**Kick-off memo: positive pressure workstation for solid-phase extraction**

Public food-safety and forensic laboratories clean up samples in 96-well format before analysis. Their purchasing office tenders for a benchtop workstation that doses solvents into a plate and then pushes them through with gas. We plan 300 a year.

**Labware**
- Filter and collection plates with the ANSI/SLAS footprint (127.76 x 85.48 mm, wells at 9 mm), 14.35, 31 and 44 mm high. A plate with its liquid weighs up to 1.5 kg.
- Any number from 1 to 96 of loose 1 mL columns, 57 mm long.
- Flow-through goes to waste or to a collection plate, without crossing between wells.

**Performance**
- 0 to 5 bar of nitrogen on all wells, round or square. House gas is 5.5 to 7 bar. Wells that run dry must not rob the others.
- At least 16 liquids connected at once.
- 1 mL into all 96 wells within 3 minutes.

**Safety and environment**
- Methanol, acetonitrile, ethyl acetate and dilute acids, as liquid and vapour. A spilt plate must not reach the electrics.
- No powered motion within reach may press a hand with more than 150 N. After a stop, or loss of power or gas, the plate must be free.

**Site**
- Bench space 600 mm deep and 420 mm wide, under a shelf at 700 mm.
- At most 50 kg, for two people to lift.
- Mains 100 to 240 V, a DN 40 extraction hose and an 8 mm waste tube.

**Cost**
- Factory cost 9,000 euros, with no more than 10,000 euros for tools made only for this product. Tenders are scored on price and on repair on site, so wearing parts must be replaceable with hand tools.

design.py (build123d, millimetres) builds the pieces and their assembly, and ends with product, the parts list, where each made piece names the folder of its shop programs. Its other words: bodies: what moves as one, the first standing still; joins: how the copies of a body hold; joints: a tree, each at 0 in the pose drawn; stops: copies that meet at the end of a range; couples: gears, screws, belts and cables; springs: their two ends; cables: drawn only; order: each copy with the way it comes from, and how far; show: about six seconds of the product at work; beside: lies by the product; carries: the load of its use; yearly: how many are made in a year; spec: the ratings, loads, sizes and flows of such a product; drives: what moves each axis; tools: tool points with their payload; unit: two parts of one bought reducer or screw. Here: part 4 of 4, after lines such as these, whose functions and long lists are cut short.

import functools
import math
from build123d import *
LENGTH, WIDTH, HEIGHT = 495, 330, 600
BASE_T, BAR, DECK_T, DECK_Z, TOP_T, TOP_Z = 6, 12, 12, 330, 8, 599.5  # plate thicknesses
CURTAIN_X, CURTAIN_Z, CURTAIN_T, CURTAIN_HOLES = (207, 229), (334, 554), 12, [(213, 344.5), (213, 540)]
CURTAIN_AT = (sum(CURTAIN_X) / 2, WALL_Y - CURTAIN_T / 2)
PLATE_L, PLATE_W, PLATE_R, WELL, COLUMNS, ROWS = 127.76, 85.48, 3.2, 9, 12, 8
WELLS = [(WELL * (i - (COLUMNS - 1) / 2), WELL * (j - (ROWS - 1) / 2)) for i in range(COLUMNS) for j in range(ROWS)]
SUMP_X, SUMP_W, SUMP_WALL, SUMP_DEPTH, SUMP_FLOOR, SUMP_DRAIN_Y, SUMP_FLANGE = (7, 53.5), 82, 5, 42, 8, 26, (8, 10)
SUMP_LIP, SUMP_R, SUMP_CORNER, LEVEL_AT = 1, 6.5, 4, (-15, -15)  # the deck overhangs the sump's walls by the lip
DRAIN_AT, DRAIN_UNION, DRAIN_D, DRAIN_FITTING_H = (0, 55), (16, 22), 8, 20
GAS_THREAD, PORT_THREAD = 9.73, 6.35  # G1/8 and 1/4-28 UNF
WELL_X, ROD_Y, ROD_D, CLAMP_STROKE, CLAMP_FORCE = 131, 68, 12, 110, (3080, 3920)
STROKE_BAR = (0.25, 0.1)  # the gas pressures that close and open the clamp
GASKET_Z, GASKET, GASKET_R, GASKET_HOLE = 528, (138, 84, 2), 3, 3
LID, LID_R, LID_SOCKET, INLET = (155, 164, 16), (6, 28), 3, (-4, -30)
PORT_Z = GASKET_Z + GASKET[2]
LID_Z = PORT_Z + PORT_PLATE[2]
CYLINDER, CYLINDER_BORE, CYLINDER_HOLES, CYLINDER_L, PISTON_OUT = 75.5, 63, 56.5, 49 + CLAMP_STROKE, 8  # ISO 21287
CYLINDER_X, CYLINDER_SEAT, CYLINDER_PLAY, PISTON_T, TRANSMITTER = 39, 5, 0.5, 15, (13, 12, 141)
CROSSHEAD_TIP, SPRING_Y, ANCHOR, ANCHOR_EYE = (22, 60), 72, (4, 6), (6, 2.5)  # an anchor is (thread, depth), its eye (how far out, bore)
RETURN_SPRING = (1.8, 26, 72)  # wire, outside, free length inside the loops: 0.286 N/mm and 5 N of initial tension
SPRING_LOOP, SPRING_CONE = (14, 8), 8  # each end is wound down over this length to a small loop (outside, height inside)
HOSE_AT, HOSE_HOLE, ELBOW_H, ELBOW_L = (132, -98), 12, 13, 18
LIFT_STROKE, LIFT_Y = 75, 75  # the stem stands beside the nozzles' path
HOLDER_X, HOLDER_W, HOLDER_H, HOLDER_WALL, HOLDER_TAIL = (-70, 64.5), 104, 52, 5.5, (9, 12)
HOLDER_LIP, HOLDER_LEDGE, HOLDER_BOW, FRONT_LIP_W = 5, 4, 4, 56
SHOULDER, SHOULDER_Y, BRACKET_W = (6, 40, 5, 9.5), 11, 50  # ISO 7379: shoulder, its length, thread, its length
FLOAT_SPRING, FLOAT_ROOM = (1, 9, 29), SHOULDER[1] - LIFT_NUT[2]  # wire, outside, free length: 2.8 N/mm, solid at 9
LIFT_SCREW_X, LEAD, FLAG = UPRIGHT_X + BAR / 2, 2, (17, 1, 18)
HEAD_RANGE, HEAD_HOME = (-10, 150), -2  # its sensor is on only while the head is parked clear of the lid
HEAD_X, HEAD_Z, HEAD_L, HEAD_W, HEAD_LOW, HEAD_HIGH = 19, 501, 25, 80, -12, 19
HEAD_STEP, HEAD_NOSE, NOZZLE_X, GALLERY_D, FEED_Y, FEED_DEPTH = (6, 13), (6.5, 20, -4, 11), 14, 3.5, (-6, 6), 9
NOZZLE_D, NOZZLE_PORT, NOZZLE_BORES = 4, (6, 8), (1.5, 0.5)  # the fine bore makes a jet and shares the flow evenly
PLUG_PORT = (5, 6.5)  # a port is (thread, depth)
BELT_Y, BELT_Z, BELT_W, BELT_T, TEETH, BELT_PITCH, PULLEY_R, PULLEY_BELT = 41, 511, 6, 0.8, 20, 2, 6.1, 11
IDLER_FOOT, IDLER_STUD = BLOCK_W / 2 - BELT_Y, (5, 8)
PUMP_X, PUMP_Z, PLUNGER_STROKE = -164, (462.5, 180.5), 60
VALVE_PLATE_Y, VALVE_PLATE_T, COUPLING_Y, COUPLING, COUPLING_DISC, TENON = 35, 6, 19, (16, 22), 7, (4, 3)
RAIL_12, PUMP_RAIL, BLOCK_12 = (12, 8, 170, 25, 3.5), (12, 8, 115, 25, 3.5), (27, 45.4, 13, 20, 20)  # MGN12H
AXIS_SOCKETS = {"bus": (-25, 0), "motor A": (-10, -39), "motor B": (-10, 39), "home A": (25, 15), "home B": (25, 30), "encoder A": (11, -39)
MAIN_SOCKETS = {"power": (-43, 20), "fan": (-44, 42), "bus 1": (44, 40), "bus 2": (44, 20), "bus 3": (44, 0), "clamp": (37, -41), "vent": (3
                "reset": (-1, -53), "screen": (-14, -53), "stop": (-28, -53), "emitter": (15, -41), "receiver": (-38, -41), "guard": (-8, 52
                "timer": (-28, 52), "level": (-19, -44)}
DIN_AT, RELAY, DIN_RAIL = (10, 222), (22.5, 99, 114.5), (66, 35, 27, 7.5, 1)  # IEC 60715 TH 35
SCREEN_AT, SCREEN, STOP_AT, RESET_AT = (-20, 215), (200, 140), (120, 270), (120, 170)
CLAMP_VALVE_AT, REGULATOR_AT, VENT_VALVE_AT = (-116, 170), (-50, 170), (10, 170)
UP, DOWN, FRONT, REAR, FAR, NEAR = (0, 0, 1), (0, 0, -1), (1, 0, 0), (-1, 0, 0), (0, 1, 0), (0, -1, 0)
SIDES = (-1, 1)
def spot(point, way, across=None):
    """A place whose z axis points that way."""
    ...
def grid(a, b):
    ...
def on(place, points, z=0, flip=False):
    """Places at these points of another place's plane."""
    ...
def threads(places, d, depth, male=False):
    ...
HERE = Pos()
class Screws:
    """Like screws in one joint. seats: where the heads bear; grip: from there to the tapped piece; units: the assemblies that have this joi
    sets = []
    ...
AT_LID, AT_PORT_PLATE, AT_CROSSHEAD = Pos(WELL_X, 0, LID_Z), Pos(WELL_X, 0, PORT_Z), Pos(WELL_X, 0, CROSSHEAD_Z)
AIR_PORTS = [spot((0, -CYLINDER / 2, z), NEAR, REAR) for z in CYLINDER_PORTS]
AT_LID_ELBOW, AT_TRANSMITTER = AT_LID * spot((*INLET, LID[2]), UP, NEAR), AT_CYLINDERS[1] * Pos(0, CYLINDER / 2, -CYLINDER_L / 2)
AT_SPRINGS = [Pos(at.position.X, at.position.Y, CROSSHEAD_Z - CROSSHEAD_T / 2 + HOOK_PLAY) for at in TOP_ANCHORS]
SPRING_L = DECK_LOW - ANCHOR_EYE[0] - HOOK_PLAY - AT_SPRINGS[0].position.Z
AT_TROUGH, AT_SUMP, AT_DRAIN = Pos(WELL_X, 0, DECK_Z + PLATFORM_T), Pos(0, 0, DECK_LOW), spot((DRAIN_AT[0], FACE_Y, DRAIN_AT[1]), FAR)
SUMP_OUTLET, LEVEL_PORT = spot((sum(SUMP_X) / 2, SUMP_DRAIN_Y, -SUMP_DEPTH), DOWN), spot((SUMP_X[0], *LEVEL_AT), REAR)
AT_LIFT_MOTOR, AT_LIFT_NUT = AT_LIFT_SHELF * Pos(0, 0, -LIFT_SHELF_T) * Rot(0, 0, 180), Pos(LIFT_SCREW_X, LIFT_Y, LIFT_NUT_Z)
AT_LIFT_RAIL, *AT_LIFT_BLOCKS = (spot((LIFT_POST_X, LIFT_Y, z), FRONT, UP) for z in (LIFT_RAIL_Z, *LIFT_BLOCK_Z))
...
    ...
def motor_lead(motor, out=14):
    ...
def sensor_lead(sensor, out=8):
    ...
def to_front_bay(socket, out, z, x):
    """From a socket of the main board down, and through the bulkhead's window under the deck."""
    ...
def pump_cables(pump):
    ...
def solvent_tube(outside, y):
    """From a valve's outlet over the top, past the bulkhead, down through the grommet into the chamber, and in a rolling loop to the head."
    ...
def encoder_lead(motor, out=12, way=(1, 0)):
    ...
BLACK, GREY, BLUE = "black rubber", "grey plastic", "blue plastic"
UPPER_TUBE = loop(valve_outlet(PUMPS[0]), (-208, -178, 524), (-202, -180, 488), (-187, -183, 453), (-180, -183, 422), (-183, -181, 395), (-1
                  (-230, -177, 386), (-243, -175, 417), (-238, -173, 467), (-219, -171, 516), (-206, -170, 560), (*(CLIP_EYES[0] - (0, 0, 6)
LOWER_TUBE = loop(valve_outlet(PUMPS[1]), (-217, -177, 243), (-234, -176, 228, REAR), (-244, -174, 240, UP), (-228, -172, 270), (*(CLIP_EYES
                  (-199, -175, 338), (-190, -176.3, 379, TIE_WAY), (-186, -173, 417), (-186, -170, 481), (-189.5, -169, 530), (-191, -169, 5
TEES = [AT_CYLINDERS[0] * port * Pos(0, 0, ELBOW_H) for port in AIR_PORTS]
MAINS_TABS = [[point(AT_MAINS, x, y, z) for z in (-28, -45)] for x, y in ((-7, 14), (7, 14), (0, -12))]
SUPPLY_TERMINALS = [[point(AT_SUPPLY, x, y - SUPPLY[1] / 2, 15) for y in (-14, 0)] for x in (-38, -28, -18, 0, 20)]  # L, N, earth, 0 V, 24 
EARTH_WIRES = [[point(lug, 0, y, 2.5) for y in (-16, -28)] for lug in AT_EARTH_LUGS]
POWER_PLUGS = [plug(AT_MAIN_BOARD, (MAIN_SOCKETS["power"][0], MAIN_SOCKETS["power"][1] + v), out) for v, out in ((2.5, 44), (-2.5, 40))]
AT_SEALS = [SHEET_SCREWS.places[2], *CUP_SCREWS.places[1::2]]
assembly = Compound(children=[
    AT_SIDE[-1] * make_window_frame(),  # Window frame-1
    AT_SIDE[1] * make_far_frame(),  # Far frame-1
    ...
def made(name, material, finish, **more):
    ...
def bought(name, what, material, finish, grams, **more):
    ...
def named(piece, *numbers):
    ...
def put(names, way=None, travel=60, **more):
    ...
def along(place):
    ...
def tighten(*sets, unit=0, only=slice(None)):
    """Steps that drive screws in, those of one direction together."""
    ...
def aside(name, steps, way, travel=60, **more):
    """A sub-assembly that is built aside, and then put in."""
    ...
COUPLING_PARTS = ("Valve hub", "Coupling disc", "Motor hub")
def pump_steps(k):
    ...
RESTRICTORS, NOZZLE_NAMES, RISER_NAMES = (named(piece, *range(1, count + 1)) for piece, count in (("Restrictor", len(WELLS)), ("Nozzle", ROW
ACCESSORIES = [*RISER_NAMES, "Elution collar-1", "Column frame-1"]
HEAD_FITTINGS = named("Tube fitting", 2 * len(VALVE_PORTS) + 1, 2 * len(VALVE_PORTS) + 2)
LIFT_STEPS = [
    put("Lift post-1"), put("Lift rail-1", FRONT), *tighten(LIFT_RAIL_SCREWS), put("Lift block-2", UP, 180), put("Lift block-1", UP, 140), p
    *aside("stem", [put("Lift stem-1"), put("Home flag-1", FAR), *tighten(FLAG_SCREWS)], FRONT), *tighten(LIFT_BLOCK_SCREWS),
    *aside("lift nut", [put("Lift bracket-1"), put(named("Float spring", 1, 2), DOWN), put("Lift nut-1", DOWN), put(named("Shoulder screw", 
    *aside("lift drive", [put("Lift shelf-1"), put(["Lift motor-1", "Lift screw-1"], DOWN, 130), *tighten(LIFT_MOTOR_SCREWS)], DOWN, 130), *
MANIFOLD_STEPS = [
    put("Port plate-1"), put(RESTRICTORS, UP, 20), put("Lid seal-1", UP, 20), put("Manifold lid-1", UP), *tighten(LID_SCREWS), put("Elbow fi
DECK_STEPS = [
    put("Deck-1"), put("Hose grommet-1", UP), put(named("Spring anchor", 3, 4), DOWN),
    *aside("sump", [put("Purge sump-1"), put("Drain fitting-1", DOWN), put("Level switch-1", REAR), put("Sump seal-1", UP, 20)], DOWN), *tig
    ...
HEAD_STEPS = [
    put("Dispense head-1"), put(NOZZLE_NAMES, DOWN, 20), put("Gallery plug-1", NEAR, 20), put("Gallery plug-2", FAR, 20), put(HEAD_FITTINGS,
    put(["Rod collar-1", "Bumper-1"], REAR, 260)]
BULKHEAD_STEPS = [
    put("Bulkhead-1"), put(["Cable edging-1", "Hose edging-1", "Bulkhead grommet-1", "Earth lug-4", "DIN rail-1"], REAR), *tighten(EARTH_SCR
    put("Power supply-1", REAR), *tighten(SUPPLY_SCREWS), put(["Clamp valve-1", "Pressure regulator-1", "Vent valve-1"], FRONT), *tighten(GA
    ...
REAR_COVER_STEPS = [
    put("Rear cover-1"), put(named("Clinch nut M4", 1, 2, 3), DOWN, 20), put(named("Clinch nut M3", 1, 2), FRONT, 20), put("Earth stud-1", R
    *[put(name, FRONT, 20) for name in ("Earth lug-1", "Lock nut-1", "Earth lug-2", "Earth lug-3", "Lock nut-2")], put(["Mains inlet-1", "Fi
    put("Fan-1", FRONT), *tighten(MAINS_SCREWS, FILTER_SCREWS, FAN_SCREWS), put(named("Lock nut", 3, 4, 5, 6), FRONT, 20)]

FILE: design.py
ORDER = [
    put("Base-1"), put(named("Foot", 1, 2, 3, 4), DOWN), *tighten(FOOT_SCREWS), put(named("Cross bar", 1, 2, 3, 4) + named("Deck post", 1, 2, 3, 4), UP), *tighten(BAR_SCREWS, POST_FEET),
    *aside("deck", DECK_STEPS, UP, 250), *tighten(POST_HEADS), *aside("bulkhead", BULKHEAD_STEPS, None, path=[[0, 0, 15], [-250, 0, 0]]), *tighten(BULKHEAD_FEET, DECK_SCREWS),
    *aside("top", [put("Top plate-1"), put("Tube grommet-1", UP), put("Visor-1", DOWN), *tighten(VISOR_SCREWS)], UP, 90), *tighten(TOP_SCREWS),
    *[step for side, frame, n in ((-1, "Window frame-1", 1), (1, "Far frame-1", 2)) for step in (
        *aside(f"frame {n}", [put(frame), put(f"Light curtain-{n}", (0, -side, 0)), *tighten(CURTAIN_SCREWS[side])], (0, side, 0)), *tighten(FRAME_SCREWS[side], SPINE_BOLTS[side]))],
    put("Drain union-1", FAR), put("Drain union nut-1", NEAR, 20), put("Far panel-1", FAR), put(named("Cross bar", 5, 6), NEAR, 330), *tighten(PANEL_SCREWS[1], EDGE_SCREWS[1]),
    put("Pump panel-1", NEAR), *tighten(PANEL_SCREWS[-1], EDGE_SCREWS[-1]),
    *[step for k in (0, 1) for step in (*aside(f"pump {k + 1}", pump_steps(k), NEAR, 150), put([f"Drip cup-{k + 1}", f"Tube clip-{k + 1}"], NEAR), *tighten(PUMP_TOP_SCREW, CLIP_SCREW, CUP_SCREWS, unit=k),
                                             put(f"Plunger guard-{k + 1}", NEAR), *tighten(GUARD_SCREWS, unit=k))],
    *[put(f"Tube fitting-{n}", path=[[9 * v for v in along(AT_VALVE * port)], [0, -60, 0]]) for n, port in enumerate(VALVE_PORTS * 2, 1)],
    put(named("Cover spacer", 1, 2), REAR), *aside("rear cover", REAR_COVER_STEPS, REAR, 90), *tighten(REAR_SCREWS, REAR_STAYS, LAP_SCREWS), put("Exhaust duct-1", REAR, 230),
    *aside("front cover", [put("Front cover-1"), put(["Touch panel-1", "Touch glass-1"], FRONT), *tighten(SCREEN_SCREWS),
                           put(["Stop button-1", "Reset button-1"], FRONT), put(["Stop button nut-1", "Reset button nut-1"], REAR)], FRONT), *tighten(FRONT_SCREWS),
    put(["Near pane-1", "Lower sheet-1"], NEAR), put("Far pane-1", FAR), put(named("Pane clip", 1, 2, 3), NEAR), put(named("Pane clip", 4, 5, 6, 7), FAR), *tighten(*PANE_SCREWS.values(), SHEET_SCREWS),
    put(named("Screw seal", 1, 2, 3) + ["Edge seal-1", "Tube tie-1"] + named("Warning label", 1, 2), NEAR), *[put(name, UP) for name in ACCESSORIES]]

AL, AL_SHEET, STAINLESS, STEEL, ACETAL = "aluminium 6061-T6", "aluminium 5052-H32", "stainless steel 304", "steel", "acetal (POM)"
SLATE, SATIN, PALE, ANODISED, JET, WHITE = "#474d58 paint", "#c3c5c5 anodised", "#bdbab0 anodised", "aluminium", "#1c1a1f anodised", "white plastic"
CYLINDER_UNIT, LIFT_GUIDE = "compact air cylinder ISO 21287 63x110, low friction", "linear guide MGN12H x 170, two blocks"
ENCODER_MOTOR, COUPLING_UNIT = "stepper motor NEMA 17 with indexed encoder, 0.4 N m, 24 V 1.2 A", "Oldham coupling 16 x 22, bores 5, 1 N m, for 1 mm offset"
LIFT_UNIT, SCREW_UNIT = "stepper motor NEMA 17 with encoder, lead screw Tr8x2 and nut block, 24 V 1.2 A", "lead screw Tr8x2 with turned ends and flange nut"
VALVE_UNIT, SYRINGE_UNIT, IDLER_UNIT = "11-port ceramic distribution valve, PEEK body, 1/4-28", "glass syringe 10 mL, 60 mm stroke, PTFE tip", "GT2 idler, 20 teeth, on ball bearings and an M5 stud"
PANEL_UNIT, STOP_UNIT = "7 inch touch panel computer 24 V 8 W", "emergency stop button 22 mm, 2 NC, 24 V 3 A"

UNION_UNIT, RESET_UNIT = "PTFE compression bulkhead union M16x1.5, for 8 mm tube, PTFE ferrules", "push button 22 mm, 1 NO, 24 V 3 A"
MOTOR_THREADS, FOOT_THREADS = threads(on(HERE, MOTOR_GRID), 3, 5.5), threads(on(HERE, VALVE_FEET, flip=True), 4, 10)
GAS_STEM = threads([HERE], GAS_THREAD, 6, True)
PIECES = [
    *[made(name, AL, SLATE) for name in ("Window frame", "Far frame", "Pump panel", "Far panel", "Top plate", "Bulkhead")],
    *[made(name, AL_SHEET, SLATE) for name in ("Rear cover", "Front cover", "Visor")], made("Lower sheet", AL_SHEET, SATIN),
    bought("Near pane", "toughened glass 3 mm, 257 x 206, cut to drawing, edges ground", "glass", "clear", 395),
    bought("Far pane", "toughened glass 3 mm, 257 x 170, cut to drawing, edges ground", "glass", "clear", 325), made("Pane clip", "PP", "black plastic"),
    *[made(name, AL, ANODISED) for name in ("Base", "Cross bar", "Deck post", "Rod guide", "Lift post", "Lift shelf", "Yoke", "Belt arm", "Belt jaw", "Drive plate", "Pump spine", "Motor shelf",
                                            "Bearing shelf", "Valve plate", "Carriage", "Labware platform", "Plate riser", "Elution collar", "Column frame", "Lift bracket")],
    *[made(name, AL, PALE) for name in ("Rack holder", "Upright", "Lift stem")], made("Cheek", AL, "#9d9682 anodised"), made("Deck", AL, "#3a3c40 anodised"),
    *[made(name, AL, "#74767a anodised") for name in ("Manifold lid", "Port plate", "Guide block", "Syringe collar")],
    made("Pump face", AL, JET), made("Drip cup", AL, JET), made("Plunger guard", AL, JET), made("Waste trough", "PP", WHITE), made("Purge sump", "PP", WHITE), made("Exhaust duct", "PP", "grey plastic"),
    made("Face gasket", "silicone", "#a9aaa8 plastic"),
    made("Crosshead", "mild steel S235", "zinc steel"), made("Head rod", "hardened shaft steel", "chrome"),
    *[made(name, "stainless steel 316", "stainless steel") for name in ("Dispense head", "Clamp rod")],
    *[made(name, STAINLESS, "stainless steel") for name in ("Home flag", "Plunger pin")],
    *[made(name, "FR4", "green plastic") for name in ("Axis board", "Main board")],
    *[{group.piece: {"bought": group.standard, "finish": "stainless steel"}} for group in Screws.sets if group.head != "Sealing"],
    *[bought(group.piece, group.standard, "stainless steel 316", "stainless steel", grams, threads=threads([Pos(0, 0, -0.62 * group.d)], group.d, group.length - 0.62 * group.d, True))
      for group, grams in ((CYLINDER_SCREWS, 11), (PLATFORM_SCREWS, 1.4))],
    *[{name: {"bought": standard}} for name, standard in (("Clinch nut M3", "CLINCH M3"), ("Clinch nut M4", "CLINCH M4"), ("Earth stud", "STUD M4x16"), ("Lock nut", "ISO10511 M4"),
                                                          ("Bearing inner ring", "BEARING 625"), ("Bearing outer ring", "BEARING 625"))],
    bought("Foot", "instrument foot 28 x 26 with steel washer", "rubber", BLACK, 18),
    bought("Cover spacer", "spacer 4.3 x 8 x 12", AL, ANODISED, 1.2), bought("Board spacer", "nylon spacer 3.2 x 6 x 5", "PA6", WHITE, 0.1),
    bought("Screw seal", "self-adhesive screw seal 16", "PET", "#e9e4e6 plastic", 0.4), bought("Edge seal", "self-adhesive screw seal 16, trimmed", "PET", "#e9e4e6 plastic", 0.3),
    bought("Warning label", "self-adhesive warning triangle 25", "PET", "#d9d22a plastic", 0.1),
    bought("Lid seal", "O-ring 118 x 2, FFKM", "rubber FFKM", BLACK, 2.2), bought("Restrictor", "porous flow restrictor 4 x 3, 0.35 L/min at 1.7 bar", "stainless steel 316", "stainless steel", 0.2),
    bought("Guide bush", "fibre composite plain bush 12 x 14 x 15", "phenolic laminate", "#c9b27c plastic", 1),
    bought("Cylinder", CYLINDER_UNIT, AL, ANODISED, 1010, threads=threads(on(HERE, grid(CYLINDER_HOLES, CYLINDER_HOLES)), 8, 16) + threads(AIR_PORTS, GAS_THREAD, 7)),
    bought("Piston", CYLINDER_UNIT, STAINLESS, "chrome", 360, threads=threads([spot((0, 0, -CYLINDER_L - PISTON_OUT), DOWN)], 10, 16)),
    bought("Stroke transmitter", "position transmitter for a cylinder slot, 128 mm, 24 V, 0 to 10 V, with clamp", "PA6", "black plastic", 35),
    bought("Float sleeve", "spacer sleeve 10.2 x 13 x 6", STAINLESS, "stainless steel", 2.4),
    bought("Return spring", "extension spring {:g} x {:g}, free length {:g}, 0.286 N/mm, initial tension 5 N, both working loads within 5%, music wire EN 10270-1 DH, coned ends with reduced loops of {:g} outside".format(*RETURN_SPRING, SPRING_LOOP[0]),
           "spring steel", "zinc steel", 46),
    bought("Spring anchor", "spring anchor M4 with eye", STAINLESS, "stainless steel", 1.8, threads=threads([HERE], *ANCHOR, True)),
    bought("Float spring", "compression spring {:g} x {:g}, free length {:g}, 2.8 N/mm, ground ends".format(*FLOAT_SPRING), "spring steel", "zinc steel", 1.4),
    bought("Shoulder screw", "shoulder screw ISO 7379 6 x 40, M5", STEEL, "blackened steel", 13, threads=threads([Pos(0, 0, -SHOULDER[1])], *SHOULDER[2:], True)),
    bought("Tee fitting", "push-in swivel tee G1/8, 6 mm", "PBT-GF30", "black plastic", 16, threads=GAS_STEM),
    bought("Elbow fitting", "push-in swivel elbow G1/8, 6 mm", "stainless steel 316", "stainless steel", 18, threads=GAS_STEM),
    bought("Lift rail", LIFT_GUIDE, STEEL, STEEL, 110), bought("Lift block", LIFT_GUIDE, STEEL, STEEL, 54, threads=threads(block_holes(BLOCK_12), 3, 3.5)),
    bought("Pump rail", "linear guide MGN12H x 115", STEEL, STEEL, 75), bought("Pump block", "linear guide MGN12H x 115", STEEL, STEEL, 54, threads=threads(block_holes(BLOCK_12), 3, 3.5)),
    bought("Lift motor", LIFT_UNIT, STEEL, "black paint", 240, threads=MOTOR_THREADS), bought("Lift screw", LIFT_UNIT, STAINLESS, STEEL, 100), bought("Lift nut", LIFT_UNIT, ACETAL, "black plastic", 10),
    *[entry for name in ("Stepper", "Plunger motor", "Valve motor") for entry in (
        bought(name, ENCODER_MOTOR, STEEL, "black paint", 240, threads=MOTOR_THREADS), bought(f"{name} rotor", ENCODER_MOTOR, STEEL, STEEL, 60))],
    *[bought(name, COUPLING_UNIT, AL, ANODISED, 4, threads=threads([spot((COUPLING[0] / 2, 0, HUB_SCREW_Z), FRONT)], 3, 5.5)) for name in ("Valve hub", "Motor hub")],
    bought("Coupling disc", COUPLING_UNIT, ACETAL, "black plastic", 1.2),
    bought("Lead screw", SCREW_UNIT, STAINLESS, STEEL, 42), bought("Lead nut", SCREW_UNIT, "phosphor bronze", "brass", 12),
    bought("Pulley", "GT2 pulley, 20 teeth, bore 5", AL, ANODISED, 6, threads=threads([spot((8, 0, 4), FRONT)], 3, 5.5)),
    bought("Idler hub", IDLER_UNIT, STEEL, STEEL, 7, threads=threads([Pos(0, 0, IDLER_FOOT)], *IDLER_STUD, True)), bought("Idler wheel", IDLER_UNIT, AL, ANODISED, 4),
    bought("Head belt", "toothed belt GT2 420 x 6", "rubber CR", BLACK, 4), bought("Pump belt", "toothed belt GT2 120 x 6", "rubber CR", BLACK, 1.2),
    bought("Ball bushing", "linear ball bushing LM8LUU", "bearing steel 100Cr6", STEEL, 31), bought("Rod collar", "clamp collar 8 x 16 x 8", STAINLESS, "stainless steel", 9),
    bought("Bumper", "rubber buffer sleeve 8 x 18 x 31", "rubber EPDM", BLACK, 4),
    bought("Valve body", VALVE_UNIT, "PEEK", "#e6dfbd plastic", 65, threads=threads([port * Pos(0, 0, 9) for port in VALVE_PORTS], PORT_THREAD, 6) + threads([SYRINGE_PORT], PORT_THREAD, 5.5)),
    bought("Valve rotor", VALVE_UNIT, "ceramic", WHITE, 9),
    bought("Tube fitting", "flangeless nut 1/4-28 with ferrule, for 3 mm tube", "PTFE", WHITE, 1.2, threads=threads([Pos(0, 0, 10)], PORT_THREAD, 7, True)),
    bought("Syringe cap", SYRINGE_UNIT, "PTFE", "#a6abb4 plastic", 12, threads=threads([Pos(0, 0, 5.5)], PORT_THREAD, 5.5, True)),
    bought("Syringe barrel", SYRINGE_UNIT, "glass", "clear", 54), bought("Syringe foot", SYRINGE_UNIT, "PEEK", "black plastic", 4), bought("Plunger", SYRINGE_UNIT, "stainless steel 316", "stainless steel", 24),
    bought("Tube clip", "nylon P-clip for 3 mm tube", "PA6", "black plastic", 0.4), bought("Tube tie", "cable tie 2.5", "PA6", WHITE, 0.1),
    bought("Home sensor", "slotted optical switch 5 V, sourcing output, with lead", "PC", "black plastic", 3),
    bought("Park sensor", "inductive slot sensor 5 to 30 V, PNP, normally open, with lead", "PBT-GF30", "black plastic", 5),
    bought("Sump seal", "O-ring 69 x 1.5, FFKM", "rubber FFKM", BLACK, 0.8),
    bought("Level switch", "optical level switch G1/8, glass prism, 5 V, output high when dry", "stainless steel 316", "stainless steel", 16, threads=threads([HERE], GAS_THREAD, SUMP_WALL, True)),
    bought("Power supply", "enclosed power supply 100-240 V to 24 V 150 W, covered terminals", AL_SHEET, ANODISED, 480, threads=threads(on(HERE, SUPPLY_HOLES, flip=True), 3, 6)),
    bought("Mains inlet", "mains inlet IEC C14 with switch and fuse, 250 V 4 A, insulated tabs", "PA6-GF30 V0", "black plastic", 35),
    bought("Earth lug", "ring terminal M4", "copper", "tin", 1),
    bought("Fan", "fan 60 x 25, 24 V 2 W, blowing in", "PBT-GF30 V0", "black plastic", 60),
    bought("Filter regulator", "filter regulator 5 um, 4 to 7 bar, for 1/4 inch tube", "zinc", "grey paint", 190, threads=threads(on(HERE, FILTER_HOLES, flip=True), 4, 10)),
    bought("Clamp valve", "valve manifold 24 V 2 x 2 W: 5/2 dual-pressure poppet valve with spring return and throttles, 3/2 pressure selector on its closing side, "
           "precision regulators of {:g} bar to close and {:g} bar to open, pressure sensor with output 1 to 5 V".format(*STROKE_BAR), AL, ANODISED, 450, threads=FOOT_THREADS),
    bought("Pressure regulator", "proportional regulator 0 to 5 bar with pressure sensor, 24 V 3 W, set point 0 to 10 V, output 1 to 5 V", AL, GREY, 270, threads=FOOT_THREADS),
    bought("Vent valve", "3/2 solenoid valve 24 V 2 W, vents when off", AL, ANODISED, 110, threads=FOOT_THREADS),
    bought("Touch panel", PANEL_UNIT, "PC-ABS V0", "black plastic", 520, threads=threads(on(HERE, SCREEN_HOLES, flip=True), 3, 5.5)), bought("Touch glass", PANEL_UNIT, "glass", "#16222e plastic", 40),
    bought("Stop button", STOP_UNIT, "PA6", "red plastic", 35, threads=threads([HERE], 22, 14, True)), bought("Stop button nut", STOP_UNIT, "PA6", "black plastic", 3, threads=threads([Pos(0, 0, 5)], 22, 5)),
    bought("Reset button", RESET_UNIT, "PA6", "blue plastic", 25, threads=threads([HERE], 22, 14, True)), bought("Reset button nut", RESET_UNIT, "PA6", "black plastic", 3, threads=threads([Pos(0, 0, 5)], 22, 5)),
    bought("Safety relay", "safety relay 24 V 2.5 W, two channels, monitored reset, force-guided contacts 6 A, with rail clip", "PA6-GF30 V0", "yellow plastic", 190),
    bought("Safety timer", "safety timer relay 24 V 1.5 W, on-delay fixed at 3 s, force-guided contact 6 A, with rail clip", "PA6-GF30 V0", "yellow plastic", 170),
    bought("DIN rail", "top-hat rail TH 35 x 7.5, 66 long", STEEL, "zinc steel", 22),
    bought("Light curtain", "safety light curtain bar 220, 24 V 2 W", AL, "#55585e paint", 130, threads=threads(CURTAIN_THREADS, 3, CURTAIN_T)),
    bought("Bulkhead grommet", "grommet 40 x 46 x 8", "rubber EPDM", BLACK, 6), bought("Cover grommet", "grommet 40 x 46 x 2", "rubber EPDM", BLACK, 3),
    bought("Drain fitting", "PTFE compression fitting G1/8, for 8 mm tube, PTFE ferrule and face seal", "PTFE", WHITE, 6, threads=GAS_STEM),
    bought("Tube grommet", "sealing grommet 22 x 8, for two 3 mm tubes", "rubber EPDM", BLACK, 8),
    bought("Drain union", UNION_UNIT, "PTFE", WHITE, 11, threads=threads([HERE], *DRAIN_UNION, True)),
    bought("Drain union nut", UNION_UNIT, "PTFE", WHITE, 1.2, threads=threads([Pos(0, 0, 5)], DRAIN_UNION[0], 5)),
    bought("Hose grommet", "grommet 8 x 12 x 15", "rubber EPDM", BLACK, 2.4),
    bought("Cable edging", "edge strip for 8 mm plate, 295 long", "rubber EPDM", BLACK, 6), bought("Hose edging", "edge strip for 8 mm plate, 205 long", "rubber EPDM", BLACK, 4),
    bought("Bearing shim", "shim ring DIN 988 10 x 16, 1 to 2 thick in steps of 0.05, picked at assembly", STEEL, STEEL, 1.4),
    bought("Nozzle", "screw-in dispense nozzle M4, bore 0.5", "PEEK", "#e6dfbd plastic", 0.2, threads=threads([Pos(0, 0, NOZZLE_PORT[1] + 0.5)], NOZZLE_D, NOZZLE_PORT[0] - 0.5, True)),
    bought("Gallery plug", "flat-bottom port plug 1/4-28, headless", "PEEK", "#b9b9b4 plastic", 0.2, threads=threads([Pos(0, 0, PLUG_PORT[1])], PORT_THREAD, PLUG_PORT[0] - 1.5, True))]


def joint(name, kind, place, axis, span=None):
    return {"name": name, "type": kind, "on": "frame", "moves": name, "at": list(place.position), "axis": list(axis), **({"range": list(span)} if span else {})}


def pump_bodies(k):
    n, one, two = k + 1, 2 * k + 1, 2 * k + 2
    return {
        f"plunger {n}": [f"{piece}-{n}" for piece in ("Carriage", "Plunger pin", "Plunger", "Lead nut", "Pump block")] + CARRIAGE_SCREWS.names(k) + NUT_SCREWS.names(k) + PLUNGER_SCREW.names(k),
        f"pump screw {n}": [f"Lead screw-{n}", f"Pulley-{one}", PULLEY_SCREWS.names(k)[0], *named("Bearing inner ring", one, two)],
        f"pump motor {n}": [f"Plunger motor rotor-{n}", f"Pulley-{two}", PULLEY_SCREWS.names(k)[1]],
        f"valve {n}": [f"{piece}-{n}" for piece in ("Valve rotor", "Valve motor rotor", *COUPLING_PARTS)] + COUPLING_SCREWS.names(k)}


def names_of(*sets):
    return [name for group in sets for name in group.names()]


product = {
    "name": "Positive pressure SPE workstation, 96 wells",
    "yearly": 300,
    "pieces": {name: piece for entry in PIECES for name, piece in entry.items()},
    "bodies": {
        "frame": [],
        "clamp": ["Manifold lid-1", "Port plate-1", "Face gasket-1", "Lid seal-1", "Elbow fitting-3", "Crosshead-1", *RESTRICTORS, *named("Clamp rod", 1, 2), *named("Piston", 1, 2),
                  *named("Float sleeve", 1, 2), *named("Spring anchor", 1, 2), *names_of(LID_SCREWS, ROD_HEADS, ROD_FEET, PISTON_SCREWS)],
        "head": ["Dispense head-1", "Rod collar-1", "Bumper-1", "Yoke-1", "Belt arm-1", "Belt jaw-1", *NOZZLE_NAMES, *HEAD_FITTINGS, *named("Head rod", 1, 2),
                 *named("Gallery plug", 1, 2), *names_of(YOKE_SCREWS, ARM_SCREWS, JAW_SCREWS, HEAD_ROD_SCREWS)],
        "head motor": ["Stepper rotor-1", "Pulley-5", *HEAD_PULLEY_SCREW.names()],
        "idler": ["Idler wheel-1"],
        # The nut's two springs hold it against the heads of its shoulder screws with 50 N, twice the loaded rack's weight, and give 10 mm to more. It has no joint of its own
        "lift": ["Rack holder-1", "Upright-1", "Lift stem-1", "Home flag-1", "Lift bracket-1", "Lift nut-1",
                 *[name for piece in ("Cheek", "Lift block", "Float spring", "Shoulder screw") for name in named(piece, 1, 2)],
                 *names_of(LIFT_BLOCK_SCREWS, BRACKET_SCREWS, STEM_SCREWS, CHEEK_SCREWS, HOLDER_SCREWS, FLAG_SCREWS)],
        "lift motor": ["Lift screw-1"],
        **pump_bodies(0), **pump_bodies(1)},
    # Screws on the moving bodies and all set screws take medium thread locker; the G1/8 stems have a PTFE sealing coat
    "joins": [
        *[[name, "Port plate-1", "press"] for name in RESTRICTORS],
        *[[f"Guide bush-{n}", f"Rod guide-{(n + 1) // 2}", "press"] for n in (1, 2, 3, 4)],
        *[[name, "Rear cover-1", "press"] for name in named("Clinch nut M4", 1, 2, 3) + named("Clinch nut M3", 1, 2) + ["Earth stud-1"]],
        *[pair for n in (1, 2) for pair in (
            [f"Bearing outer ring-{2 * n - 1}", f"Motor shelf-{n}", "press"],
            [f"Bearing inner ring-{2 * n - 1}", f"Lead screw-{n}", "press"], [f"Bearing inner ring-{2 * n}", f"Lead screw-{n}", "press"],
            [f"Syringe collar-{n}", f"Syringe cap-{n}", "clamp"],
            [f"Warning label-{n}", "Pump panel-1", "glue"], [f"Screw seal-{n + 1}", f"Drip cup-{n}", "glue"])],
        ["Screw seal-1", "Lower sheet-1", "glue"], ["Edge seal-1", "Window frame-1", "glue"],
        ["Face gasket-1", "Port plate-1", "glue"], ["Touch glass-1", "Touch panel-1", "glue"], ["Rod collar-1", "Head rod-1", "clamp"], ["Bumper-1", "Head rod-2", "press"],
        ["Stroke transmitter-1", "Cylinder-2", "clamp"], ["Safety relay-1", "DIN rail-1", "clamp"], ["Safety timer-1", "DIN rail-1", "clamp"],
        ["Exhaust duct-1", "Bulkhead grommet-1", "press"], ["Exhaust duct-1", "Cover grommet-1", "press"],
        ["Waste trough-1", "Labware platform-1", "rests"], *[[upper, lower, "rests"] for lower, upper in zip(ACCESSORIES, ACCESSORIES[1:])]],
    "beside": ACCESSORIES,

    # The clamp closes on what stands 41 mm or more over the holder's seat. Such a plate sits in the holder, and the column frame on two risers;
    # under them a collection plate of 44, 31 or 14.35 stands on the platform with no, one or two risers, and its mouths reach 2 to 4 over the seat.
    # A low filter plate drains to waste on one riser (31 high) or two (14.35). To elute it, a riser in the holder takes the collection plate and the elution collar goes over that,
    # with no, one or two risers on top for a collection plate of 14.35, 31 or 44: the mouths stand 1.5 to 3.5 inside the filter plate's skirt.
    # The clamp comes down on 0.25 bar: 156 N of gas and 41 of weight, less 60 to 123 of its springs, are 137 to 74 N. The cylinders' seals take up to 0.1 bar of that, 62 N.
    # Full pressure needs two channels: the controller's, once the transmitter shows it standing at the labware's height, and the safety timer's, 3 s after the start of a stroke of 2.2 s.
    # Any stop or loss of power opens it on 0.1 bar: 58 N of gas and the springs, less its weight, are 140 to 77 N. Without gas the springs lift it off the labware, and keep it from sinking.
    "joints": [
        joint("clamp", "slide", AT_LID, DOWN, (0, CLAMP_STROKE)),
        joint("head", "slide", AT_HEAD, FRONT, HEAD_RANGE), joint("head motor", "hinge", AT_HEAD_PULLEY, FAR), joint("idler", "hinge", AT_IDLER, FAR),
        joint("lift", "slide", AT_LIFT_BLOCKS[0], UP, (0, LIFT_STROKE)), joint("lift motor", "hinge", AT_LIFT_MOTOR, UP),
        *[entry for n, pump in enumerate(PUMPS, 1) for entry in (
            joint(f"plunger {n}", "slide", pump * AT_PUMP_BLOCK, DOWN, (0, PLUNGER_STROKE)), joint(f"pump screw {n}", "hinge", pump * AT_LOW_SHELF, UP),
            joint(f"pump motor {n}", "hinge", pump * AT_PUMP_MOTOR, UP), joint(f"valve {n}", "hinge", pump * AT_VALVE, FAR))]],
    "stops": [
        {"joint": "clamp", "at": 0, "between": ["Piston-1", "Cylinder-1"]}, {"joint": "clamp", "at": CLAMP_STROKE, "between": ["Piston-1", "Cylinder-1"]},
        {"joint": "head", "at": HEAD_RANGE[0], "between": ["Bumper-1", "Guide block-1"]}, {"joint": "head", "at": HEAD_RANGE[1], "between": ["Yoke-1", "Bulkhead-1"]},
        {"joint": "lift", "at": 0, "between": ["Rack holder-1", "Deck-1"]}, {"joint": "lift", "at": LIFT_STROKE, "between": ["Lift stem-1", "Deck-1"]},
        *[entry for n in (1, 2) for entry in (
            {"joint": f"plunger {n}", "at": 0, "between": [f"Plunger-{n}", f"Syringe cap-{n}"]},
            {"joint": f"plunger {n}", "at": PLUNGER_STROKE, "between": [f"Carriage-{n}", f"Motor shelf-{n}"]})]],
    "springs": [{"copy": f"Return spring-{n}", "from": ["clamp", list(point(at))], "to": ["frame", list(point(at, z=SPRING_L))]} for n, at in enumerate(AT_SPRINGS, 1)],
    "couples": [
        {"follows": "head motor", "drive": "head", "ratio": -360 / (TEETH * BELT_PITCH), "between": ["Pulley-5", "Belt arm-1"], "belt": "Head belt-1"},
        {"follows": "idler", "drive": "head motor", "between": ["Idler wheel-1", "Pulley-5"], "belt": "Head belt-1"},
        {"follows": "lift motor", "drive": "lift", "ratio": -360 / LEAD, "between": ["Lift screw-1", "Lift nut-1"], "unit": True},
        *[entry for n in (1, 2) for entry in (
            {"follows": f"pump screw {n}", "drive": f"plunger {n}", "ratio": 360 / LEAD, "between": [f"Lead screw-{n}", f"Lead nut-{n}"], "unit": True},
            {"follows": f"pump motor {n}", "drive": f"pump screw {n}", "between": [f"Pulley-{2 * n}", f"Pulley-{2 * n - 1}"], "belt": f"Pump belt-{n}"})]],
    # Two 63 mm pistons, less a tenth for their seals, give 3080 N at 5.5 bar and 3920 at 7. 5 bar in 96 round wells of 7 push back with 1850 N, which leaves 0.7 MPa on their rims;
    # in square wells of 8.2 with 3230, which takes the full 7 bar. The controller holds the manifold to the pressure that the measured clamp pressure seals on the chosen plate.
    # A stepper gives 0.25 N m running and 0.4 at rest: over a 6.4 mm pulley radius, or a 2 mm lead at 30% efficiency.
    # The plungers' drivers are set to two thirds of that; a stall on a freshly greased screw (46%) gives 390 N. That is 24 N m on a pump's rail block, which bears 36.
    # The lift's driver is set to stall at 100 N, for a hand at the rack, which leaves 38. Even 390 would be 34 + 29 N m on its two blocks, 47 apart: 1350 N on each, of 5880. A holder that stands 2 mm off the deck is pressed down onto it with 61 N on the nut.
    "drives": [
        {"joint": "clamp", "by": ["Cylinder-1", "Piston-1"], "rated": CLAMP_FORCE[0], "peak": CLAMP_FORCE[1], "speed": 50},
        {"joint": "head", "by": ["Stepper-1", "Stepper rotor-1"], "rated": 38, "peak": 60, "speed": 150},
        {"joint": "lift", "by": ["Lift motor-1", "Lift screw-1"], "rated": 38, "peak": 100, "speed": 20},
        *[entry for n in (1, 2) for entry in (
            {"joint": f"plunger {n}", "by": [f"Plunger motor-{n}", f"Plunger motor rotor-{n}"], "rated": 150, "peak": 390, "speed": 10},
            {"joint": f"valve {n}", "by": [f"Valve motor-{n}", f"Valve motor rotor-{n}"], "rated": 0.25, "peak": 0.4, "speed": 180})]],
    "tools": [{"on": "Rack holder-1", "at": [WELL_X, 0, DECK_Z + HOLDER_H - HOLDER_LIP], "payload_kg": 1.5},
              {"on": "Dispense head-1", "at": [HEAD_X + NOZZLE_X, 0, HEAD_Z + HEAD_LOW], "payload_kg": 0.02}],
    # Mains 100-240 V, 2 A: inlet with switch and fuse, to the power supply; earth to its stud on the rear cover, and from there to the supply and to the bulkhead, both bare under their lugs.
    # 24 V, 6.25 A from the supply, fused at 5 A on the main board. Behind a 2 A fuse: touch panel, fan, light curtain, safety relay, regulator, sensors, and the 5 V converter of each board.
    # The curtain's two outputs pass the stop button's two contacts to the safety relay, which stays off until the reset button is pressed.
    # 24 V for the motors, 3 A: through its first contact, a soft start, and a 2 A fuse for each axis board. 24 V for the three valve coils, 0.25 A: through its second, with no capacitor behind it.
    # The safety timer runs in parallel with the close coil, and its contact feeds the force coil. At each stroke the controller reads that coil's low end before and after the 3 s,
    # which shows a welded contact or a shorted transistor, and it closes only while the pressure sensor shows 0.25 bar.
    # 5 V, 0.5 A on each board: its controller, sensors and encoders. The bus cables carry 24 V, the motors' 24 V, ground and RS-485.
    # Axis boards 1 and 2: plunger motor (driver A, 0.8 A) with encoder and home sensor, valve motor (driver B) with its indexed encoder.
    # Axis board 3: lift (A, 0.2 A) and head (B), each with its encoder and park sensor. The lift moves only while the head is parked.
    # Main board: close, force and vent coils on transistors; the first two return through axis board 3, and only while both park sensors see their flags and give current.
    # An open lead or a dead sensor reads as not parked. The controller checks that return against both encoders at every move.
    # It also sets the regulator (0 to 10 V), reads manifold pressure, clamp pressure and stroke, and stops the pumps and vents the manifold when the sump's level switch is wet or open.
    # No axis has a brake: the screws lock, and the return springs carry the clamp. No liquid line enters the electrics bay.
    # The fan keeps the electrics bay above the chamber's pressure, so that vapour leaves by the exhaust duct.
    "cables": [
        solvent_tube(UPPER_TUBE, FEED_Y[1]), solvent_tube(LOWER_TUBE, FEED_Y[0]), *pump_cables(PUMPS[0]), *pump_cables(PUMPS[1]),
        # Gas: filter, clamp valve, regulator, vent valve, and the red hose with its slack loop under the deck.
        cable(6, BLUE, point(AT_FILTER, z=-12), point(AT_FILTER, z=-50), (-196, 20, 85), (-53, 20, 85), (-53, CLAMP_VALVE_AT[0], 85), point(AT_CLAMP_VALVE * CLAMP_VALVE_PORTS[0], z=6)),
        cable(6, BLUE, point(AT_CLAMP_VALVE * CLAMP_VALVE_PORTS[1], z=6), point(AT_REGULATOR * REGULATOR_PORTS[0], z=6)),
        cable(6, BLUE, point(AT_REGULATOR * REGULATOR_PORTS[1], z=6), point(AT_VENT_VALVE * VENT_PORTS[0], z=6)),
        {"d": 6, "finish": "#8e1f2f plastic", "through": legs(6, *lead(AT_VENT_VALVE * VENT_PORTS[1], 26), (-6, HOSE_AT[1], 170), (55, HOSE_AT[1], 170), (55, HOSE_AT[1], 140))
         + legs(6, (*HOSE_AT, 220), (*HOSE_AT, 480), (WELL_X + INLET[0], HOSE_AT[1], LID_Z + LID[2] + ELBOW_H), point(AT_LID_ELBOW, ELBOW_L, 0, ELBOW_H), body="clamp")},
        *[cable(6, BLUE, *lead(AT_CLAMP_VALVE * port, 22), point(tee, 50), point(tee, ELBOW_L)) for port, tee in zip(CLAMP_VALVE_PORTS[2:], TEES)],
        *[cable(6, BLUE, point(tee, -ELBOW_L), point(tee, ELBOW_L - 2 * CYLINDER_X)) for tee in TEES],
        # Drain: a PTFE tube, which falls all the way from the sump to the union in the far side, where the user's waste hose plugs in.
        cable(DRAIN_D, WHITE, *lead(AT_SUMP * SUMP_OUTLET, 160, DRAIN_FITTING_H), *lead(AT_DRAIN, -45, -DRAIN_UNION[1])[::-1]),
        # Mains, earth and 24 V.
        cable(2.6, "brown plastic", *MAINS_TABS[0], *SUPPLY_TERMINALS[0]), cable(2.6, BLUE, *MAINS_TABS[1], *SUPPLY_TERMINALS[1]),
        cable(2.6, "green plastic", *MAINS_TABS[2], (-201, 85, 50), *EARTH_WIRES[0][::-1]), cable(2.6, "green plastic", *EARTH_WIRES[1], (-180, 65, 108), *SUPPLY_TERMINALS[2]),
        cable(2.6, "green plastic", *EARTH_WIRES[2], (-150, 45, 60), (-110, 83, 60), *EARTH_WIRES[3][::-1]),
        *[cable(2.6, colour, *wire, (wire[1].X, wire[1].Y, 96.5), *terminal) for colour, wire, terminal in zip(("red plastic", BLACK), POWER_PLUGS, SUPPLY_TERMINALS[:2:-1])],
        # Bus, and the motors and sensors of head and lift.
        cable(4, GREY, *plug(AT_MAIN_BOARD, MAIN_SOCKETS["bus 1"], 50), (-185, 0, 440), *plug(PUMPS[0] * AT_PUMP_BOARD, AXIS_SOCKETS["bus"], 30)[::-1]),
        cable(4, GREY, *plug(AT_MAIN_BOARD, MAIN_SOCKETS["bus 2"], 60), (-205, -15, 295), *plug(PUMPS[1] * AT_PUMP_BOARD, AXIS_SOCKETS["bus"], 30)[::-1]),
        cable(4, GREY, *plug(AT_MAIN_BOARD, MAIN_SOCKETS["bus 3"], 18), *plug(AT_MOTION_BOARD, AXIS_SOCKETS["bus"], 18)[::-1]),
        cable(2.5, GREY, *plug(AT_MAIN_BOARD, MAIN_SOCKETS["parked"], 9), *plug(AT_MOTION_BOARD, AXIS_SOCKETS["parked"], 9)[::-1]),
        cable(3, BLACK, *plug(AT_MOTION_BOARD, AXIS_SOCKETS["motor B"], 20), (-135, -10, 446), *motor_lead(AT_HEAD_MOTOR, 40)),
        cable(1.5, GREY, *plug(AT_MOTION_BOARD, AXIS_SOCKETS["home B"], 12), (-110, -20, 455), (-190, 52.5, 455), *sensor_lead(AT_HEAD_SENSOR, 20)),
        cable(3, BLACK, *plug(AT_MOTION_BOARD, AXIS_SOCKETS["motor A"], 13), (-104.6, 30, 292), (-25, 30, 292), *motor_lead(AT_LIFT_MOTOR, 44)),
        cable(1.5, GREY, *plug(AT_MOTION_BOARD, AXIS_SOCKETS["home A"], 16), (-107.6, 36, 302), (-10, 36, 302), (-10, LIFT_Y + 52, 130), (18.5, LIFT_Y + 52, 134), *sensor_lead(AT_LIFT_SENSOR, 12)),
        cable(2, GREY, *plug(AT_MOTION_BOARD, AXIS_SOCKETS["encoder B"], 28), (-150, 20, 438), (-170, 80, 450), *encoder_lead(AT_HEAD_MOTOR, 25, (0, 1))),
        cable(2, GREY, *plug(AT_MOTION_BOARD, AXIS_SOCKETS["encoder A"], 19), (-110.6, 40, 286), (-30, 40, 286), *encoder_lead(AT_LIFT_MOTOR, 55)),
        # Valves, transmitter, level switch, screen, guard and fan.
        cable(2.5, GREY, *to_front_bay("level", 19, 298.5, -60), (-60, LEVEL_AT[0], 310), *lead(AT_SUMP * LEVEL_PORT, 20, 14)[::-1]),
        cable(3, "yellow plastic", *plug(AT_MAIN_BOARD, MAIN_SOCKETS["timer"], 52), *[point(AT_TIMER, 0, RELAY[1] / 2 + up, 68) for up in (60, 0)]),
        cable(3, GREY, *to_front_bay("clamp", 17, 288, -53), (-53, CLAMP_VALVE_AT[0], 288), point(AT_CLAMP_VALVE, 0, 85, 15)),
        cable(3, GREY, *to_front_bay("vent", 12, 294, -47), (-47, VENT_VALVE_AT[0], 270), point(AT_VENT_VALVE, 0, 60, 21)),
        cable(3, GREY, *to_front_bay("regulator", 12, 300, -35), (-35, REGULATOR_AT[0], 300), point(AT_REGULATOR, 0, 65, 33)),
        cable(3, GREY, *to_front_bay("stroke", 12, 293, -40), (-12, 123, 245), (WELL_X + CYLINDER_X, 123, 245), point(AT_TRANSMITTER, 0, TRANSMITTER[1], 1.5)),
        cable(3, GREY, *to_front_bay("screen", 12, 293, -55), (-25, 135, 215), (218, 135, 215), point(AT_SCREEN, SCREEN[0] / 2 - 10, 0, -15.5)),
        cable(4, "yellow plastic", *plug(AT_MAIN_BOARD, MAIN_SOCKETS["guard"], 44), *[point(AT_RELAY, 0, RELAY[1] / 2 + up, 60) for up in (50, 0)]),
        *twin(2.6, "red plastic", *plug(AT_MAIN_BOARD, MAIN_SOCKETS["contact"], 62), *[point(AT_RELAY, 0, RELAY[1] / 2 + up, 78) for up in (40, 1.5)]),
        *twin(1.4, BLUE, *to_front_bay("reset", 12, 293, -48), (-20, 124, 190), (150, 124, 190), (175, *RESET_AT), point(AT_RESET, z=-30)),
        *twin(2.5, "red plastic", *to_front_bay("stop", 12, 293, 140), (175, *STOP_AT), point(AT_STOP, z=-30)),
        cable(3, "yellow plastic", *to_front_bay("emitter", 17, 304, -20), (-20, -125, 304), (CURTAIN_AT[0], -125, 304), (CURTAIN_AT[0], -CURTAIN_AT[1], 304), (CURTAIN_AT[0], -CURTAIN_AT[1], CURTAIN_Z[0])),
        cable(3, "yellow plastic", *to_front_bay("receiver", 17, 288, CURTAIN_AT[0]), (*CURTAIN_AT, 306), (*CURTAIN_AT, CURTAIN_Z[0])),
        *twin(1.4, BLACK, *plug(AT_MAIN_BOARD, MAIN_SOCKETS["fan"], 138), point(AT_FAN, 50, 20, 14), point(AT_FAN, 30, 20, 14))],
    # The return springs are hooked into their eyes. The rear cover's clinch nuts and stud go in before it is coated
    "order": ORDER,
    "show": [
        {"move": {"valve 1": 63, "valve 2": 91}, "seconds": 0.5},
        {"move": {"plunger 1": PLUNGER_STROKE, "plunger 2": PLUNGER_STROKE, "lift": 55}, "seconds": 1.2},
        {"move": {"valve 1": 0, "valve 2": 0}, "seconds": 0.3},
        {"move": {"plunger 1": 42, "plunger 2": 42}, "seconds": 0.4},
        {"move": {"head": WELL_X + WELLS[0][0] - HEAD_X - NOZZLE_X}, "seconds": 0.4},
        {"move": {"plunger 1": 0, "plunger 2": 0, "head": WELL_X + WELLS[-1][0] - HEAD_X - NOZZLE_X}, "seconds": 1.2, "steady": True},
        {"move": {"head": 0, "lift": 0}, "seconds": 0.9},
        {"move": {"clamp": CLAMP_STROKE}, "seconds": 1.1},
        {"move": {"clamp": 0}, "seconds": 0.8}],
    "carries": [{"on": ["Rack holder-1"], "newtons": 15}],
    "spec": {"size": [542, 378, HEIGHT], "grams": 38900, "volts": 230, "watts": 150,
             # The clamp's full force comes through the plate's skirt onto the ledges over the holder's two walls.
             "loads": [{"in": "Port plate-1", "bar": 5},
                       *[{"on": "Rack holder-1", "newtons": CLAMP_FORCE[1] / 2, "way": list(DOWN), "at": [WELL_X, side * PLATE_W / 2, DECK_Z + HOLDER_H - HOLDER_LIP]} for side in SIDES],
                       # One end row of eight columns, before the gasket meets the column frame's border.
                       {"on": "Port plate-1", "newtons": 400, "way": list(UP), "at": [WELL_X + WELLS[-1][0], 0, PORT_Z]}],
             "flows": [{"of": "nitrogen", "bar": 5, "in": list(point(AT_LID_ELBOW, ELBOW_L - 2, 0, ELBOW_H)), "out": [WELL_X + WELLS[0][0], WELLS[0][1], GASKET_Z + 1]},
                       {"of": "solvent", "bar": 2, "in": list(point(AT_HEAD * FEEDS[0], z=10)), "out": list(point(AT_HEAD * NOZZLES[0], z=3)), "bore": 0.4}]},
}
